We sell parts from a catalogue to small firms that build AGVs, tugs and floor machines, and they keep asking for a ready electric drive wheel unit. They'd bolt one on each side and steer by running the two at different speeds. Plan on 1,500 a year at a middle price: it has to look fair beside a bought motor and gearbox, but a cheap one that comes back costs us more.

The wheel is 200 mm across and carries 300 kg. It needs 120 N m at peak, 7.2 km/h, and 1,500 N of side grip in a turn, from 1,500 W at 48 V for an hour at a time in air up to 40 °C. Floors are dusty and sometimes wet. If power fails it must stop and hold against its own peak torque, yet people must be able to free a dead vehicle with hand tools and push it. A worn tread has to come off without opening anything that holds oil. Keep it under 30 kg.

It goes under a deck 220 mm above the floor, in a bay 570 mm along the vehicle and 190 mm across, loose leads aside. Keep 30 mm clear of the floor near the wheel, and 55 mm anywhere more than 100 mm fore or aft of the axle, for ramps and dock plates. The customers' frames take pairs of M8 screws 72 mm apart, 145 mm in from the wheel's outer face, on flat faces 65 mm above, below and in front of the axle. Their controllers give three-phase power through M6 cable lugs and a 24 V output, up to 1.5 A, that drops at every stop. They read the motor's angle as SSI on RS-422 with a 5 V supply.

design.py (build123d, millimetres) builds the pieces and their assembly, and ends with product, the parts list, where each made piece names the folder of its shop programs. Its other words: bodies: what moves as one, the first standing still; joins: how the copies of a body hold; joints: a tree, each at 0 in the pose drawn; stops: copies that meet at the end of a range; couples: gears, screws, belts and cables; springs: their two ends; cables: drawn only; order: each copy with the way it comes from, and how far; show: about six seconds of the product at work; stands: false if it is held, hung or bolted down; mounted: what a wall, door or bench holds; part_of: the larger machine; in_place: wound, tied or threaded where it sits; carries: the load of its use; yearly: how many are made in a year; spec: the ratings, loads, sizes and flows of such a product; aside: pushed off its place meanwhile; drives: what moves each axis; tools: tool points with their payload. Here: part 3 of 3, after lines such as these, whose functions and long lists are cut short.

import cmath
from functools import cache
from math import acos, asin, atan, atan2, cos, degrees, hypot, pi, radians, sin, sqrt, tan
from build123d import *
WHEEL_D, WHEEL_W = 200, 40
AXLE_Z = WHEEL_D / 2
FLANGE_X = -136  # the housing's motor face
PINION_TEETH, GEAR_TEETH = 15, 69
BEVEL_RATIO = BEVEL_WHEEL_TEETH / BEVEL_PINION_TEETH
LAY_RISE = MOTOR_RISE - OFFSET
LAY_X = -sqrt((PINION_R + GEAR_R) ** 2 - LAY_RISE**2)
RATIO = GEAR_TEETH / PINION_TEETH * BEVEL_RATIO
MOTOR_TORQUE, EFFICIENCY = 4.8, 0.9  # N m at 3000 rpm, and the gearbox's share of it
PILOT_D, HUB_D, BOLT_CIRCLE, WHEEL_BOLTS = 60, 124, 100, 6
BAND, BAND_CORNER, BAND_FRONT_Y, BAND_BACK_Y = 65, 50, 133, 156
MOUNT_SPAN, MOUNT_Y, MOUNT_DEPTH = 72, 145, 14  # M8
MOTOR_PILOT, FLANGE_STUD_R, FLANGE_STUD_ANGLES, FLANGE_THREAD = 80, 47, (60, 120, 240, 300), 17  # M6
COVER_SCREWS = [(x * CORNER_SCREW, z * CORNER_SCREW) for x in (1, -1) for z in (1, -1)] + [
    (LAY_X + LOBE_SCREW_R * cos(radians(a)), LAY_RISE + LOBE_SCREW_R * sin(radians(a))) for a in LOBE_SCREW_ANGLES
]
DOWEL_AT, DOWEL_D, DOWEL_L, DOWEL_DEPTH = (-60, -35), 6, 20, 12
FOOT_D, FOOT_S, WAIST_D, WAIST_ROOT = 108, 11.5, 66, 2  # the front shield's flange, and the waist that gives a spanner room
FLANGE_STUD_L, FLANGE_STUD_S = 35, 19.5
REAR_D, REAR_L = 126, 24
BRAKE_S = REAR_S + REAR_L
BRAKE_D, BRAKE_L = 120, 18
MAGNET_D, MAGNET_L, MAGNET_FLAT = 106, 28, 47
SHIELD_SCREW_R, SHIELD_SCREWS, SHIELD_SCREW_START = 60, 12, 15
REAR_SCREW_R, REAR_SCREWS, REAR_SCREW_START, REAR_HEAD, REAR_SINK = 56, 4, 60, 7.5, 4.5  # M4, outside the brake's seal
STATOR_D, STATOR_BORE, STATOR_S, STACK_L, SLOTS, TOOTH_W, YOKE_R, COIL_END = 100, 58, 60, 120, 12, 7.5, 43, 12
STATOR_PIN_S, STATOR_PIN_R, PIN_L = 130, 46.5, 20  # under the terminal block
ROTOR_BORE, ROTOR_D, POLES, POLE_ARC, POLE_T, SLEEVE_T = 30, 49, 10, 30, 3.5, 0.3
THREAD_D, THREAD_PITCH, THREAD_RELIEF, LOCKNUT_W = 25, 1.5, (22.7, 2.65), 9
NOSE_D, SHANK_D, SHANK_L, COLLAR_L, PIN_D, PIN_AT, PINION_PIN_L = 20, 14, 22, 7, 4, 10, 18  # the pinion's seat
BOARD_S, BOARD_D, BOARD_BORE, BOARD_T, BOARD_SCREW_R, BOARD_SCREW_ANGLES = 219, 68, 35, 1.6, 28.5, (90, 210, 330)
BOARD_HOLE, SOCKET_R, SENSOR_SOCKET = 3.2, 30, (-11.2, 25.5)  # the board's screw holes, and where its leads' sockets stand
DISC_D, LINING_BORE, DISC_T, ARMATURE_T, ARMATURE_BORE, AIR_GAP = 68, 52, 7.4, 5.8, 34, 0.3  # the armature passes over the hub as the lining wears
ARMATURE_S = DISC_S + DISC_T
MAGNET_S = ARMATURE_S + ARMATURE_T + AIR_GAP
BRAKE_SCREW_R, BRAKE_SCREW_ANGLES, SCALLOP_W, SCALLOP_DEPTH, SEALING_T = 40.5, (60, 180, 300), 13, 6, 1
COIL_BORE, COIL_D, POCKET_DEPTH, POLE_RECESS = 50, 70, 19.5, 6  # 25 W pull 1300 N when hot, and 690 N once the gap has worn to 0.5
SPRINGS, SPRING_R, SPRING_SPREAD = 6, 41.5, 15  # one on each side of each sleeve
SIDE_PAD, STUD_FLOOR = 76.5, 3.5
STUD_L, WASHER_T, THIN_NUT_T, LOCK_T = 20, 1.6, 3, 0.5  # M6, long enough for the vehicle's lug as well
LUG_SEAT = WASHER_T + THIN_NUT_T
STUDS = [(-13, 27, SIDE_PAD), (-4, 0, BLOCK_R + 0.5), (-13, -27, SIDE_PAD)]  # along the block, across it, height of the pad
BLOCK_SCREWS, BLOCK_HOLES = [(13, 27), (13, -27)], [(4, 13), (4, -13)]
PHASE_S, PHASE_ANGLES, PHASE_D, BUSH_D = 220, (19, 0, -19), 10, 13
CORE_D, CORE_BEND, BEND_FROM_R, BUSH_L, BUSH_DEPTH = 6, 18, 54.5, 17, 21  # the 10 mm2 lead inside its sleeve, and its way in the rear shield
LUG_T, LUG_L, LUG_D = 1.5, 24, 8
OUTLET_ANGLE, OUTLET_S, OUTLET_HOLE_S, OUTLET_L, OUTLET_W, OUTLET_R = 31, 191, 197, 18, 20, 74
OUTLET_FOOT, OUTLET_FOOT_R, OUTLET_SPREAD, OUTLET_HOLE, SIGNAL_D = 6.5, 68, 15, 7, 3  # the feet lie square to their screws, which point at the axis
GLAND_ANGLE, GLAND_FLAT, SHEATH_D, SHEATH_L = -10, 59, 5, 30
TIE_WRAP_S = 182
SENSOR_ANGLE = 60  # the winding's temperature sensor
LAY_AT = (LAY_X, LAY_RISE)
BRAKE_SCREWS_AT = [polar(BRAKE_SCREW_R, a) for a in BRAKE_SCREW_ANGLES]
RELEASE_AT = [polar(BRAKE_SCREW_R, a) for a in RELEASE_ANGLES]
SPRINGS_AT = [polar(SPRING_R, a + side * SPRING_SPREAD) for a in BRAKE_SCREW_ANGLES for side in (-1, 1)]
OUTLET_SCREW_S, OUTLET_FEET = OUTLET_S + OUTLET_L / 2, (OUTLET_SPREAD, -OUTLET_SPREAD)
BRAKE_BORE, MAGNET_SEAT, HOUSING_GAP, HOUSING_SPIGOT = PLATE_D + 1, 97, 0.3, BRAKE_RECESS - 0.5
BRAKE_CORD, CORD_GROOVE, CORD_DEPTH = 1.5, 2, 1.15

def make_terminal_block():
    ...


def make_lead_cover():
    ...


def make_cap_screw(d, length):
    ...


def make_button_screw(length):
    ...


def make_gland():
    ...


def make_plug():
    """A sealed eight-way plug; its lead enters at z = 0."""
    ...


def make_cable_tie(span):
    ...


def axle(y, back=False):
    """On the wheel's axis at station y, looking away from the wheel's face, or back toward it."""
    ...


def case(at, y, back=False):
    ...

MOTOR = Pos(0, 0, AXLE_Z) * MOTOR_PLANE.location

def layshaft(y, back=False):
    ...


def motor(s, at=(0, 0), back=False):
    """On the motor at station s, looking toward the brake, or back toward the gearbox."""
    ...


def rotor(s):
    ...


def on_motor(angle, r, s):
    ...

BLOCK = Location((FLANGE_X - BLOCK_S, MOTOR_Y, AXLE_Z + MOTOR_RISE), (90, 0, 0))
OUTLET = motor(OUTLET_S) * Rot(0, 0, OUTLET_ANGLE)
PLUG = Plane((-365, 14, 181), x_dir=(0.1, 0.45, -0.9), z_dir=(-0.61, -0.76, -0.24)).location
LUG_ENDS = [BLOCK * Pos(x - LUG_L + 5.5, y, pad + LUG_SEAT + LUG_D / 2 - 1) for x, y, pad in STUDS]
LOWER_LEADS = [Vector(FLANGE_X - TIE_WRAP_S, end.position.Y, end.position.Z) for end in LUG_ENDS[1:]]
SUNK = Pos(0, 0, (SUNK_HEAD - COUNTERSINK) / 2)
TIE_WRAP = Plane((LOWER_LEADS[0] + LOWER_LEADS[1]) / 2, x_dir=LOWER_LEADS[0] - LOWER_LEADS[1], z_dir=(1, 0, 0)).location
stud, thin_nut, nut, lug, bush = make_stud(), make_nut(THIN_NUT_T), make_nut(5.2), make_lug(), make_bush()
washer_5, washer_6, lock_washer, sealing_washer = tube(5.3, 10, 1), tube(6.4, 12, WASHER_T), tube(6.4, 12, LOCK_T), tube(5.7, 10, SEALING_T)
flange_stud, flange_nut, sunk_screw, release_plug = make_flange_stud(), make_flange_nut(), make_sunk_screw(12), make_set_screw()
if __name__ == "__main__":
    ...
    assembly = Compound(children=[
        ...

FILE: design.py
        *[motor(MAGNET_S + MAGNET_L - SCALLOP_DEPTH + SEALING_T, at) * make_cap_screw(5, 50) for at in BRAKE_SCREWS_AT],  # Brake screw
        *[motor(MAGNET_S + MAGNET_L, at) * release_plug for at in RELEASE_AT],  # Release plug
        on_motor(GLAND_ANGLE, GLAND_FLAT, BRAKE_S + BRAKE_L / 2) * make_gland(),  # Cable gland-1
        BLOCK * make_terminal_block(),  # Terminal block-1
        *[BLOCK * Location((x, y, pad - STUD_FLOOR), (180, 0, 30)) * stud for x, y, pad in STUDS],  # Terminal stud
        *[BLOCK * Pos(x, y, pad) * washer_6 for x, y, pad in STUDS],  # Terminal washer
        *[BLOCK * Pos(x, y, pad + WASHER_T) * thin_nut for x, y, pad in STUDS],  # Stud nut
        *[BLOCK * Pos(x, y, pad + LUG_SEAT) * lug for x, y, pad in STUDS],  # Cable lug
        *[BLOCK * Pos(x, y, pad + LUG_SEAT + LUG_T) * lock_washer for x, y, pad in STUDS],  # Lock washer
        *[BLOCK * Pos(x, y, pad + LUG_SEAT + LUG_T + LOCK_T) * nut for x, y, pad in STUDS],  # Terminal nut
        *[BLOCK * Pos(x, y, SIDE_PAD) * washer_5 for x, y in BLOCK_SCREWS],  # Block washer
        *[BLOCK * Pos(x, y, SIDE_PAD + 1) * make_button_screw(30) for x, y in BLOCK_SCREWS],  # Block screw
        OUTLET * make_lead_cover(),  # Lead cover-1
        *[on_motor(OUTLET_ANGLE + a, OUTLET_FOOT_R, OUTLET_SCREW_S) * SUNK * sunk_screw for a in OUTLET_FEET],  # Lead cover screw
        PLUG * make_plug(),  # Encoder plug-1
        TIE_WRAP * make_cable_tie((LOWER_LEADS[0] - LOWER_LEADS[1]).length),  # Cable tie-1
    ])


# ================================================================ the product
def copies(name, count):
    return [f"{name}-{k}" for k in range(1, count + 1)]


def made(name, material, finish):
    return {name: {"folder": name.lower().replace(" ", "_"), "material": material, "finish": finish}}


def unit(name, material, finish, grams, **more):
    return {"bought": name, "material": material, "finish": finish, "grams": grams, **more}


def thread(male, d, pitch, start, end):
    return {"male": male, "d": d, "pitch": pitch, "from": list(start), "to": list(end)}


def point(place):
    return [round(v, 2) for v in place.position]


def lead(d, *route):
    return {"d": d, "finish": "black rubber", "through": [["frame", [round(v, 2) for v in at], [round(v, 3) for v in way]] for at, way in route]}


def spot(angle, r, s, outward, back, round_about=0, aside=0):
    """A point on the motor, and a direction there: outward, toward the brake, and up round the motor."""
    plane = Plane(on_motor(angle, r, s))
    return plane.origin - plane.y_dir * aside, (plane.z_dir * outward + plane.x_dir * back - plane.y_dir * round_about).normalized()


def put(names, way=None, travel=0):
    return {"put": [names] if isinstance(names, str) else names, **({"from": way, "travel": travel} if way else {})}


def key_side(place):
    return [round(v, 5) for v in Plane(place).x_dir]


def outward(angle):
    return key_side(MOTOR * Rot(0, 0, angle))


WHEEL_SIDE, BAND_SIDE, BRAKE_END, GEAR_END, TOP = [0, -1, 0], [0, 1, 0], [-1, 0, 0], [1, 0, 0], [0, 0, 1]
AXLE_AT, LAYSHAFT_AT, ROTOR_AT = point(axle(0)), point(case(LAY_AT, 0)), point(motor(0))
WINDING_S, SOCKET_S, GLAND_S, GLAND_TIP = STATOR_S + STACK_L + COIL_END, BOARD_S + BOARD_T + 2.2, BRAKE_S + BRAKE_L / 2, GLAND_FLAT + 22
PHASE_WAYS = [
    [(end.position, BRAKE_END), *[((FLANGE_X - s, end.position.Y, end.position.Z), BRAKE_END) for s in (TIE_WRAP_S, PHASE_S - 19)], spot(angle, REAR_D / 2 + 2.3, PHASE_S, -1, 0)]
    for end, angle in zip(LUG_ENDS, PHASE_ANGLES)
]
BRAKE_LEAD_OUT = [spot(GLAND_ANGLE, GLAND_TIP, GLAND_S, 1, 0), spot(GLAND_ANGLE - 1.5, GLAND_TIP + SHEATH_L, GLAND_S, 1, 0, -0.15)]
LAYSHAFT = ["Pinion shaft-1", "Bevel key-1", "Bevel wheel-1", "Layshaft bearing cone-1"]
ALU, BRIGHT, BLACK, GREY, ZINC = "aluminium A356", "aluminium", "black paint", "#8a8886 paint", "zinc steel"
GEAR_STEEL, SHAFT_STEEL, FREE_STEEL = "case-hardening steel 16MnCr5", "alloy steel 42CrMo4", "free-cutting steel 11SMnPb30"

product = {
    "name": "Electric drive wheel unit",
    "yearly": 1500,
    "part_of": "automated guided vehicle",
    "stands": False,
    "mounted": ["Gear housing-1"],
    "pieces": {
        **made("Gear housing", ALU, GREY),
        **made("Gear cover", ALU, GREY),
        **made("Wheel centre", "steel C45", ZINC),
        **made("Tread", "TPU", "#dd7b58 plastic"),
        **made("Output shaft", SHAFT_STEEL, ZINC),
        **made("End plate", SHAFT_STEEL, "steel"),  # from bar that is sold tempered
        **made("Output shim", "steel C45", "steel"),
        **made("Layshaft shim", "steel C45", "steel"),
        **made("Output gear", GEAR_STEEL, "steel"),
        **made("Output spacer", "steel C45", "steel"),
        **made("Pinion shaft", GEAR_STEEL, "steel"),
        **made("Bevel wheel", GEAR_STEEL, "steel"),
        **made("Bevel pinion", GEAR_STEEL, "steel"),
        **made("Setting ring", "aluminium 6061-T6", BLACK),
        **made("Front shield", ALU, BLACK),
        **made("Bearing retainer", "steel C45", ZINC),
        **made("Motor frame", "aluminium 6063-T6", BRIGHT),
        **made("Rear shield", ALU, BRIGHT),
        **made("Motor shaft", SHAFT_STEEL, "steel"),  # from bar that is sold tempered
        **made("Balance ring", "aluminium 6061-T6", BRIGHT),
        **made("Encoder board", "FR4", "green plastic"),
        **made("Brake housing", "structural steel S355", BLACK),
        **made("Counterplate", "steel C45", "blackened steel"),
        **made("Armature", "mild steel S235", "blackened steel"),
        **made("Magnet body", "mild steel S235", "#77787a paint"),
        **made("Brake hub", "stainless steel 303", "steel"),  # not magnetic, so it leads no flux to the encoder
        **made("Guide sleeve", FREE_STEEL, "steel"),
        **made("Brake spring", "spring steel", "steel"),
        **made("Terminal block", "PA6-GF30 V0", "black plastic"),
        **made("Lead cover", "aluminium 6061-T6", BRIGHT),
        "Cover screw": {"bought": "ISO4762 M6x20"},
        "Cover dowel": {"bought": f"ISO2338 {DOWEL_D}x{DOWEL_L}"},
        "Oil plug": unit("taper screw plug DIN 906 M10 x 1, coated thread", "steel", ZINC, 4, threads=[thread(True, 10, 1, (0, 0, 0), (0, 0, -8))]),
        "Breather": unit("gearbox vent plug M10 x 1 with baffle and sealing ring", "brass", "nickel", 11, threads=[thread(True, 10, 1, (0, 0, 0), (0, 0, -8))]),
        "Cover O-ring": unit("O-ring 135 x 2 NBR", "rubber NBR", "black rubber", 1.7),
        "End plate screw": {"bought": "ISO4762 M6x20"},
        "Flange stud": {"bought": f"ROD M6x{FLANGE_STUD_L}", "finish": "blackened steel"},
        "Flange nut": unit("flange nut DIN 6923 M6, class 8", "steel", "blackened steel", 3.2, threads=[thread(False, 6, 1, (0, 0, 0), (0, 0, 6))]),
        "Wheel bolt": unit("collared wheel bolt M10 x 20, class 10.9", "steel", ZINC, 29, threads=[thread(True, 10, 1.5, (0, 0, 0), (0, 0, -20))]),
        "Output seal": unit("radial shaft seal DIN 3760 A 50 x 65 x 8 NBR", "rubber NBR", "black rubber", 17),
        "Motor seal": unit("radial shaft seal DIN 3760 A 22 x 47 x 7 FKM", "rubber FKM", "black rubber", 12),
        "Dust seal": unit("springless shaft seal G 25 x 32 x 4 NBR", "rubber NBR", "black rubber", 2),
        "Layshaft cap": unit("sealing cap 40 x 7 NBR", "rubber NBR", "black rubber", 6),
        "Output cap": unit("sealing cap 55 x 7 NBR", "rubber NBR", "black rubber", 10),
        "Output circlip": unit("circlip DIN 472 55 x 2", "spring steel", "blackened steel", 8, flexible=True),
        "Front output bearing cone": unit("tapered roller bearing 32008 X", "steel", "steel", 180),
        "Front output bearing cup": unit("tapered roller bearing 32008 X", "steel", "steel", 90),
        "Rear output bearing cone": unit("tapered roller bearing 32006 X", "steel", "steel", 110),
        "Rear output bearing cup": unit("tapered roller bearing 32006 X", "steel", "steel", 60),
        "Front layshaft bearing inner": unit("angular-contact ball bearing 7203 B", "steel", "steel", 32),
        "Front layshaft bearing outer": unit("angular-contact ball bearing 7203 B", "steel", "steel", 32),
        "Layshaft bearing cone": unit("tapered roller bearing 30203", "steel", "steel", 50),
        "Layshaft bearing cup": unit("tapered roller bearing 30203", "steel", "steel", 29),
        "Front motor bearing inner": unit("deep-groove ball bearing 6205-2Z", "steel", "steel", 62),
        "Front motor bearing outer": unit("deep-groove ball bearing 6205-2Z", "steel", "steel", 68),
        "Rear motor bearing inner": unit("deep-groove ball bearing 6204-2Z", "steel", "steel", 50),
        "Rear motor bearing outer": unit("deep-groove ball bearing 6204-2Z", "steel", "steel", 56),
        "Gear key": unit("parallel key DIN 6885 A 10 x 8 x 25", "steel", "steel", 14),
        "Bevel key": unit("parallel key DIN 6885 A 6 x 6 x 20", "steel", "steel", 5.3),
        "Rotor key": unit("parallel key DIN 6885 A 8 x 7 x 100", "steel", "steel", 43),
        "Hub key": unit("parallel key DIN 6885 A 5 x 5 x 16", "steel", "steel", 2.9),

        "Locknut": unit("shaft nut with locking insert KMK 5, M25 x 1.5", "steel", "steel", 36, threads=[thread(False, THREAD_D, THREAD_PITCH, (0, 0, 0), (0, 0, LOCKNUT_W))]),
        "Layshaft circlip": unit("circlip DIN 472 40 x 1.75", "spring steel", "blackened steel", 5, flexible=True),
        "Hub circlip": unit("circlip DIN 471 16 x 1", "spring steel", "blackened steel", 0.8, flexible=True),
        "Pilot O-ring": {"bought": f"ORING {MOTOR_PILOT - 4}x2"},
        "Spigot O-ring": {"bought": f"ORING {STATOR_D - 4}x2"},
        "Brake O-ring": {"bought": f"ORING {MAGNET_SEAT}x{BRAKE_CORD}"},
        "Retainer screw": {"bought": "ISO4762 M4x10"},
        "Shield screw": {"bought": "ISO4762 M4x16", "finish": ZINC},
        "Board screw": {"bought": "ISO4762 M3x8"},
        "Rear shield screw": {"bought": "ISO4762 M4x30", "finish": ZINC},
        "Counterplate screw": {"bought": "ISO10642 M4x12"},
        "Release plug": {"bought": "ISO4026 M6x6", "finish": ZINC},
        "Sealing washer": unit("bonded sealing washer M5, 5.7 x 10 x 1", "steel", ZINC, 0.4),
        "Brake screw": {"bought": "ISO4762 M5x50", "finish": ZINC},
        "Block screw": {"bought": "ISO7380 M5x30", "finish": ZINC},
        "Lead cover screw": {"bought": "ISO10642 M4x12", "finish": ZINC},
        "Pinion pin": unit(f"slotted spring pin ISO 8752 {PIN_D} x {PINION_PIN_L}", "spring steel", "blackened steel", 1.2),
        "Stator pin": {"bought": f"ISO2338 {PIN_D}x{PIN_L}"},
        "Rotor core": unit("bonded rotor stack 49 x 30 x 60, M330-50A laminations with ten ribs", "electrical steel", "steel", 540),
        "Rotor magnet": unit("arc magnet NdFeB N38SH 56 x 49 x 120, 30 degrees, in six insulated segments", "NdFeB", "nickel", 43),
        "Rotor sleeve": unit("glass-fibre rotor sleeve 56 x 0.3 x 120", "glass fibre", "#c9b97a plastic", 12),
        "Encoder magnet": unit("ring magnet 32 x 18 x 8, ten poles", "NdFeB", "nickel", 33),
        "Stator": unit("wound stator 100 x 120, 12 slots, 48 V 1500 W, class F", "electrical steel", "steel", 3700),
        "Winding": unit("wound stator 100 x 120, 12 slots, 48 V 1500 W, class F", "copper", "copper", 1250),
        "Thermistor": unit("winding thermistor KTY84-130, 1 kOhm at 100 C", "ceramic", "white plastic", 0.2),
        "Wave washer": unit("wave spring washer for bearing 6204, 46.4 x 40.5 x 0.4", "spring steel", "blackened steel", 1.5, flexible=True),
        "Friction disc": unit("brake friction disc 68 x 7.4, hexagon bore 28, friction 0.35 or more", "phenolic laminate", "#4a4038 plastic", 36),
        "Brake coil": unit("potted brake coil 24 V 25 W", "copper", "copper", 215),
        "Lead bush": unit("long cable grommet 6 x 13", "rubber EPDM", "black rubber", 2),
        "Encoder grommet": unit("cable grommet 3 x 7", "rubber EPDM", "black rubber", 0.4),
        "Cable gland": {"bought": "GLAND M12", "finish": "black plastic"},
        "Terminal stud": {"bought": f"ISO4017 M6x{STUD_L}"},
        "Stud nut": {"bought": "ISO4035 M6"},
        "Terminal nut": {"bought": "ISO4032 M6"},
        "Terminal washer": {"bought": "ISO7089 M6"},
        "Lock washer": {"bought": "DIN137 M6", "finish": ZINC},
        "Block washer": {"bought": "ISO7089 M5"},
        "Cable lug": unit("tubular cable lug 10 mm2 M6, 90 A", "copper", "tin", 4),
        "Encoder plug": unit("sealed eight-way plug, keyed, 3 A", "PA6", "black plastic", 9),
        "Cable tie": unit("cable tie 3.6 x 140", "PA6", "black plastic", 0.5, flexible=True),
    },
    "bodies": {
        "frame": ["Gear housing-1"],
        "wheel": ["Wheel centre-1", "Tread-1", *copies("Wheel bolt", WHEEL_BOLTS), "Output shaft-1", "Front output bearing cone-1", "Gear key-1", "Output gear-1",
                  "Output spacer-1", "Rear output bearing cone-1", "End plate-1", *copies("End plate screw", 3)],
        "layshaft": [*LAYSHAFT, "Front layshaft bearing inner-1"],
        "rotor": ["Motor shaft-1", "Locknut-1", "Bevel pinion-1", "Pinion pin-1", "Rotor key-1", *copies("Rotor core", 2), *copies("Balance ring", 2), *copies("Rotor magnet", POLES), "Rotor sleeve-1",
                  "Encoder magnet-1", "Front motor bearing inner-1", "Rear motor bearing inner-1", "Hub key-1", "Brake hub-1", "Hub circlip-1",
                  "Friction disc-1"],  # the disc also floats along the hub's hexagon
        "armature": ["Armature-1"],
    },
    "joins": [
        ["Tread-1", "Wheel centre-1", "overmould"],  # over a bonding agent
        *[[piece, "Output shaft-1", "press"] for piece in ("Front output bearing cone-1", "Output gear-1", "Rear output bearing cone-1")],
        *[[piece, "Pinion shaft-1", "press"] for piece in ("Bevel wheel-1", "Layshaft bearing cone-1")],
        *[[piece, "Motor shaft-1", "press"] for piece in ("Bevel pinion-1", "Pinion pin-1", *copies("Rotor core", 2), *copies("Balance ring", 2), "Front motor bearing inner-1", "Rear motor bearing inner-1")],
        *[[magnet, piece, "glue"] for magnet in copies("Rotor magnet", POLES) for piece in (*copies("Rotor core", 2), "Rotor sleeve-1")],
        ["Encoder magnet-1", "Motor shaft-1", "glue"],
        *[[piece, "Gear cover-1", "press"] for piece in ("Front output bearing cup-1", "Front layshaft bearing outer-1", "Output seal-1", "Cover dowel-1")],
        *[[cap, "Gear housing-1", "press"] for cap in ("Output cap-1", "Layshaft cap-1")],
        ["Motor seal-1", "Front shield-1", "press"],
        ["Stator-1", "Motor frame-1", "press"],  # shrunk into the heated frame
        *[[piece, "Motor frame-1", "press"] for piece in ("Stator pin-1", "Encoder grommet-1")],
        ["Thermistor-1", "Winding-1", "glue"],
        ["Brake coil-1", "Magnet body-1", "glue"],
        *[[piece, "Magnet body-1", "press"] for piece in (*copies("Guide sleeve", 3), "Brake housing-1")],
        ["Dust seal-1", "Counterplate-1", "press"],
        *[[bush, "Rear shield-1", "press"] for bush in copies("Lead bush", 3)],
    ],
    "joints": [
        {"name": "wheel", "type": "hinge", "on": "frame", "moves": "wheel", "at": AXLE_AT, "axis": BAND_SIDE},
        {"name": "layshaft", "type": "hinge", "on": "frame", "moves": "layshaft", "at": LAYSHAFT_AT, "axis": BAND_SIDE},
        {"name": "rotor", "type": "hinge", "on": "frame", "moves": "rotor", "at": ROTOR_AT, "axis": GEAR_END},
        {"name": "brake", "type": "slide", "on": "frame", "moves": "armature", "at": point(motor(ARMATURE_S)), "axis": BRAKE_END, "range": [0, AIR_GAP]},
    ],
    "stops": [{"joint": "brake", "at": 0, "between": ["Armature-1", "Friction disc-1"]}, {"joint": "brake", "at": AIR_GAP, "between": ["Armature-1", "Magnet body-1"]}],
    "couples": [
        {"follows": "layshaft", "drive": "wheel", "ratio": -GEAR_TEETH / PINION_TEETH, "between": ["Pinion shaft-1", "Output gear-1"]},
        {"follows": "rotor", "drive": "layshaft", "ratio": BEVEL_RATIO, "between": ["Bevel pinion-1", "Bevel wheel-1"]},
    ],
    "springs": [{"copy": copy, "from": ["armature", point(motor(MAGNET_S - AIR_GAP, at))], "to": ["frame", point(motor(MAGNET_S + POCKET_DEPTH, at))]} for copy, at in zip(copies("Brake spring", SPRINGS), SPRINGS_AT)],
    # The rating is for an hour's duty. The brake holds the peak torque at the wheel.
    "drives": [{"joint": "wheel", "by": ["Stator-1", "Rotor core-1"], "rated": round(MOTOR_TORQUE * RATIO * EFFICIENCY), "peak": 120, "speed": 1146, "brake": True}],
    "tools": [{"on": "Gear housing-1", "at": [0, MOUNT_Y, AXLE_Z + BAND], "payload_kg": 300}],
    "carries": [{"on": ["Tread-1"], "newtons": 2943, "way": TOP}],
    # The controller's own cables, which end on the studs, the plug and the brake lead, are left out
    # Rails, all from the vehicle's drive controller, which has the fuse, the contactor and the stop circuit:
    #   48 V three-phase, 38 A rated, 67 A peak: three M6 studs, lugs and 10 mm2 leads to the winding.
    #   24 V, 1.05 A: two-core lead through the gland to the brake coil. A stop cuts it and the phases, and the springs brake.
    #   5 V, 45 mA: eight-core lead from the plug to the encoder board (supply, ground, and twisted pairs for SSI clock and data on RS-422, and for the temperature).
    #   3.3 V from the board's regulator: the angle sensor, its line driver, and about 2 mA by a two-core lead to the thermistor on the winding.
    "cables": [
        *[lead(CORE_D, *way, spot(angle, BEND_FROM_R, PHASE_S, -1, 0), *[spot(angle, BEND_FROM_R - CORE_BEND, s, 0, -1) for s in (PHASE_S - CORE_BEND, WINDING_S)])
          for way, angle in zip(PHASE_WAYS, PHASE_ANGLES)],
        *[lead(PHASE_D, *way) for way in PHASE_WAYS],  # their sleeves
        lead(SIGNAL_D, spot(OUTLET_ANGLE, SOCKET_R + 2.5, SOCKET_S, 1, 0), spot(OUTLET_ANGLE, 41.5, SOCKET_S - 9, 0, -1), spot(OUTLET_ANGLE, 40, OUTLET_HOLE_S + 9, 0, -1),
             spot(OUTLET_ANGLE, 49, OUTLET_HOLE_S, 1, 0), spot(OUTLET_ANGLE, 59, OUTLET_HOLE_S, 1, 0),
             spot(OUTLET_ANGLE + 8, 70.3, OUTLET_HOLE_S, 0.3, 0, 1), spot(OUTLET_ANGLE + 21, 78, OUTLET_HOLE_S + 4, 1, 0.5, 0.5),
             (PLUG.position - Plane(PLUG).z_dir * 14, Plane(PLUG).z_dir), (PLUG.position, Plane(PLUG).z_dir)),
        lead(1.5, spot(SENSOR_ANGLE, 38, WINDING_S + 5, 0, 1), spot(OUTLET_ANGLE, 36, BOARD_S - 7, 0, 1), spot(OUTLET_ANGLE, 37, BOARD_S - 0.5, 0, 1, -0.3, -2),
             spot(OUTLET_ANGLE, 34, SOCKET_S + 1.5, -0.6, 0, -0.8, -7.5), spot(OUTLET_ANGLE, SENSOR_SOCKET[1] + 2.5, SOCKET_S, -1, 0, 0, SENSOR_SOCKET[0])),
        lead(SIGNAL_D, spot(GLAND_ANGLE, COIL_D / 2 - 0.2, MAGNET_S + 3, 1, 0), spot(GLAND_ANGLE, GLAND_FLAT - 8, GLAND_S, 1, 0), *BRAKE_LEAD_OUT, spot(GLAND_ANGLE - 4, 133, GLAND_S, 1, 0, -0.25)),
        lead(SHEATH_D, *BRAKE_LEAD_OUT),  # its sheath
    ],
    # Screws and plugs go in with thread lock. The 0.3 litre of gear oil, filled up to the level plug, is left out
    # The setting ring is chosen for the hypoid pinion's depth, the rear layshaft shim for its backlash, and the other two shims for the bearings' play.
    # The encoder's zero is written through its service socket before the counterplate goes on, so that all motors commutate alike.
    "order": [
        put("Gear housing-1"),
        {"group": "layshaft", "steps": [
            put("Pinion shaft-1"),
            put("Bevel key-1", key_side(layshaft(0)), 12),
            put("Bevel wheel-1", BAND_SIDE, 40),
            put("Layshaft bearing cone-1", BAND_SIDE, 20),
        ]},
        {"put": ["@layshaft"], "path": [[0, -14, 0], [-LAY_X, 0, -LAY_RISE], [0, -100, 0]]},
        put(copies("Flange stud", 4), BRAKE_END, 25),
        put("Setting ring-1", BRAKE_END, 25),
        {"group": "rotor", "steps": [
            put("Motor shaft-1"),
            put("Balance ring-1", BRAKE_END, 200),
            put("Rotor key-1", key_side(rotor(0)), 20),
            *[put(piece, BRAKE_END, 200) for piece in (*copies("Rotor core", 2), "Balance ring-2")],
            *[put(magnet, key_side(rotor(0) * Rot(0, 0, k * 360 / POLES + POLE_ARC / 2)), 20) for k, magnet in enumerate(copies("Rotor magnet", POLES))],
            put("Rotor sleeve-1", BRAKE_END, 200),
            put(["Rear motor bearing inner-1", "Rear motor bearing outer-1"], BRAKE_END, 50),
            put("Encoder magnet-1", BRAKE_END, 35),
            put("Bearing retainer-1", GEAR_END, 80),
            put(["Front motor bearing inner-1", "Front motor bearing outer-1"], GEAR_END, 60),
            put("Locknut-1", GEAR_END, 45),
        ]},
        {"group": "frame", "steps": [
            put("Motor frame-1"),
            put(["Stator-1", "Winding-1"], BRAKE_END, 170),
            put("Stator pin-1", outward(0), 25),
            put("Thermistor-1", BRAKE_END, 30),
            put("Encoder grommet-1", outward(OUTLET_ANGLE + 180), 12),
        ]},
        {"group": "rear shield", "steps": [
            put("Rear shield-1"),
            put("Wave washer-1", GEAR_END, 35),
            put("Spigot O-ring-2", GEAR_END, 12),
            *[put(bush, outward(angle), 15) for bush, angle in zip(copies("Lead bush", 3), PHASE_ANGLES)],
        ]},
        {"group": "counterplate", "steps": [put("Counterplate-1"), put("Dust seal-1", BRAKE_END, 10)]},
        {"group": "brake", "steps": [
            put("Magnet body-1"),
            put("Brake coil-1", GEAR_END, 25),
            put(copies("Brake spring", SPRINGS), GEAR_END, 25),
            put("Armature-1", GEAR_END, 15),
            put(copies("Guide sleeve", 3), GEAR_END, 25),
            put("Brake O-ring-2", GEAR_END, 25),
            put("Brake housing-1", GEAR_END, 25),
            put("Brake O-ring-1", GEAR_END, 10),
            put("Cable gland-1", outward(GLAND_ANGLE), 20),
            put(copies("Release plug", 2), BRAKE_END, 10),
        ]},
        {"group": "terminals", "steps": [
            put("Terminal block-1"),
            put(copies("Terminal stud", 3), BAND_SIDE, 45),
            put(copies("Terminal washer", 3), WHEEL_SIDE, 25),
            put(copies("Stud nut", 3), WHEEL_SIDE, 25),
        ]},
        {"group": "motor", "steps": [
            put("Front shield-1"),
            put("@rotor", BRAKE_END, 100),
            put(copies("Retainer screw", 4), BRAKE_END, 35),
            put("Motor seal-1", GEAR_END, 45),
            put("Bevel pinion-1", GEAR_END, 30),
            put("Pinion pin-1", key_side(rotor(0)), 30),
            put("Spigot O-ring-1", BRAKE_END, 230),
            put("@frame", BRAKE_END, 230),
            put(copies("Shield screw", SHIELD_SCREWS), GEAR_END, 50),
            put("@rear shield", BRAKE_END, 55),
            put(copies("Rear shield screw", REAR_SCREWS), BRAKE_END, 40),
            put("Encoder board-1", BRAKE_END, 35),
            put(copies("Board screw", 3), BRAKE_END, 25),
            put("Hub key-1", key_side(rotor(0)), 3.5),
            put("@counterplate", BRAKE_END, 30),
            put(copies("Counterplate screw", 2), BRAKE_END, 20),
            put("Brake hub-1", BRAKE_END, 30),
            put("Hub circlip-1", BRAKE_END, 10),
            put("Friction disc-1", BRAKE_END, 20),
            put("@brake", BRAKE_END, 30),
            put(copies("Sealing washer", 3), BRAKE_END, 10),
            put(copies("Brake screw", 3), BRAKE_END, 60),
            put("@terminals", WHEEL_SIDE, 25),
            *[put(copies(name, count), WHEEL_SIDE, 40) for name, count in (("Block washer", 2), ("Block screw", 2), ("Cable lug", 3), ("Lock washer", 3), ("Terminal nut", 3))],
            put("Lead cover-1", outward(OUTLET_ANGLE), 20),
            *[put(screw, outward(OUTLET_ANGLE + a), 25) for screw, a in zip(copies("Lead cover screw", 2), OUTLET_FEET)],
            put("Pilot O-ring-1", GEAR_END, 50),
        ]},
        {**put("@motor", BRAKE_END, 60), "aside": {piece: [0, 5, 0] for piece in LAYSHAFT}},  # the hypoid wheel stands back until its cup goes in
        *[{"put": [nut], "path": [[FOOT_S - FLANGE_STUD_S - 0.1, 0, 0], [30 * v for v in outward(angle)]]} for nut, angle in zip(copies("Flange nut", 4), FLANGE_STUD_ANGLES)],
        *[put(piece, BAND_SIDE, 35) for piece in ("Layshaft bearing cup-1", "Layshaft shim-2", "Layshaft circlip-1", "Layshaft cap-1")],
        {"group": "cover", "steps": [
            put("Gear cover-1"),
            *[put(piece, BAND_SIDE, 30) for piece in ("Front output bearing cup-1", "Layshaft shim-1", ["Front layshaft bearing inner-1", "Front layshaft bearing outer-1"], "Cover O-ring-1")],
            put("Output seal-1", WHEEL_SIDE, 20),
            put("Cover dowel-1", WHEEL_SIDE, 30),
        ]},
        {"group": "output", "steps": [
            put("Output shaft-1"),
            put("@cover", BAND_SIDE, 105),
            put("Front output bearing cone-1", BAND_SIDE, 95),
            put("Gear key-1", GEAR_END, 20),
            *[put(piece, BAND_SIDE, 75) for piece in ("Output gear-1", "Output spacer-1", "Rear output bearing cone-1", "End plate-1")],
            put(copies("End plate screw", 3), BAND_SIDE, 25),
        ]},
        put("@output", WHEEL_SIDE, 110),  # the shaft turns in its bearing as the helical teeth slide into mesh
        put(copies("Cover screw", len(COVER_SCREWS)), WHEEL_SIDE, 45),
        *[put(piece, BAND_SIDE, 35) for piece in ("Rear output bearing cup-1", "Output shim-1", "Output circlip-1", "Output cap-1")],
        put("Encoder plug-1", WHEEL_SIDE, 20),  # crimped on the lead, which is threaded as the rear shield goes on
        {"put": ["Cable tie-1"], "in_place": "tied"},
        put("Oil plug-1", [0, 0, -1], 20),
        put(["Oil plug-2", "Breather-1"], BAND_SIDE, 20),
        {"group": "wheel", "steps": [put("Wheel centre-1"), {"put": ["Tread-1"], "in_place": "poured"}]},  # the melt fills the mould round the centre
        put("@wheel", WHEEL_SIDE, 40),
        put(copies("Wheel bolt", WHEEL_BOLTS), WHEEL_SIDE, 40),
    ],
    "show": [
        {"move": {"brake": AIR_GAP}, "seconds": 0.4},
        {"move": {"wheel": 540}, "seconds": 3},
        {"move": {"wheel": 0}, "seconds": 2.5},
        {"move": {"brake": 0}, "seconds": 0.4},
    ],
    "spec": {
        "grams": 25000, "volts": 48, "watts": 1500,
        "loads": [{"joint": "wheel", "newton_metres": 120}, {"on": "Tread-1", "newtons": 1500, "way": BAND_SIDE, "at": [0, WHEEL_W / 2, 0]}],  # peak torque, and side grip in a turn
    },
}
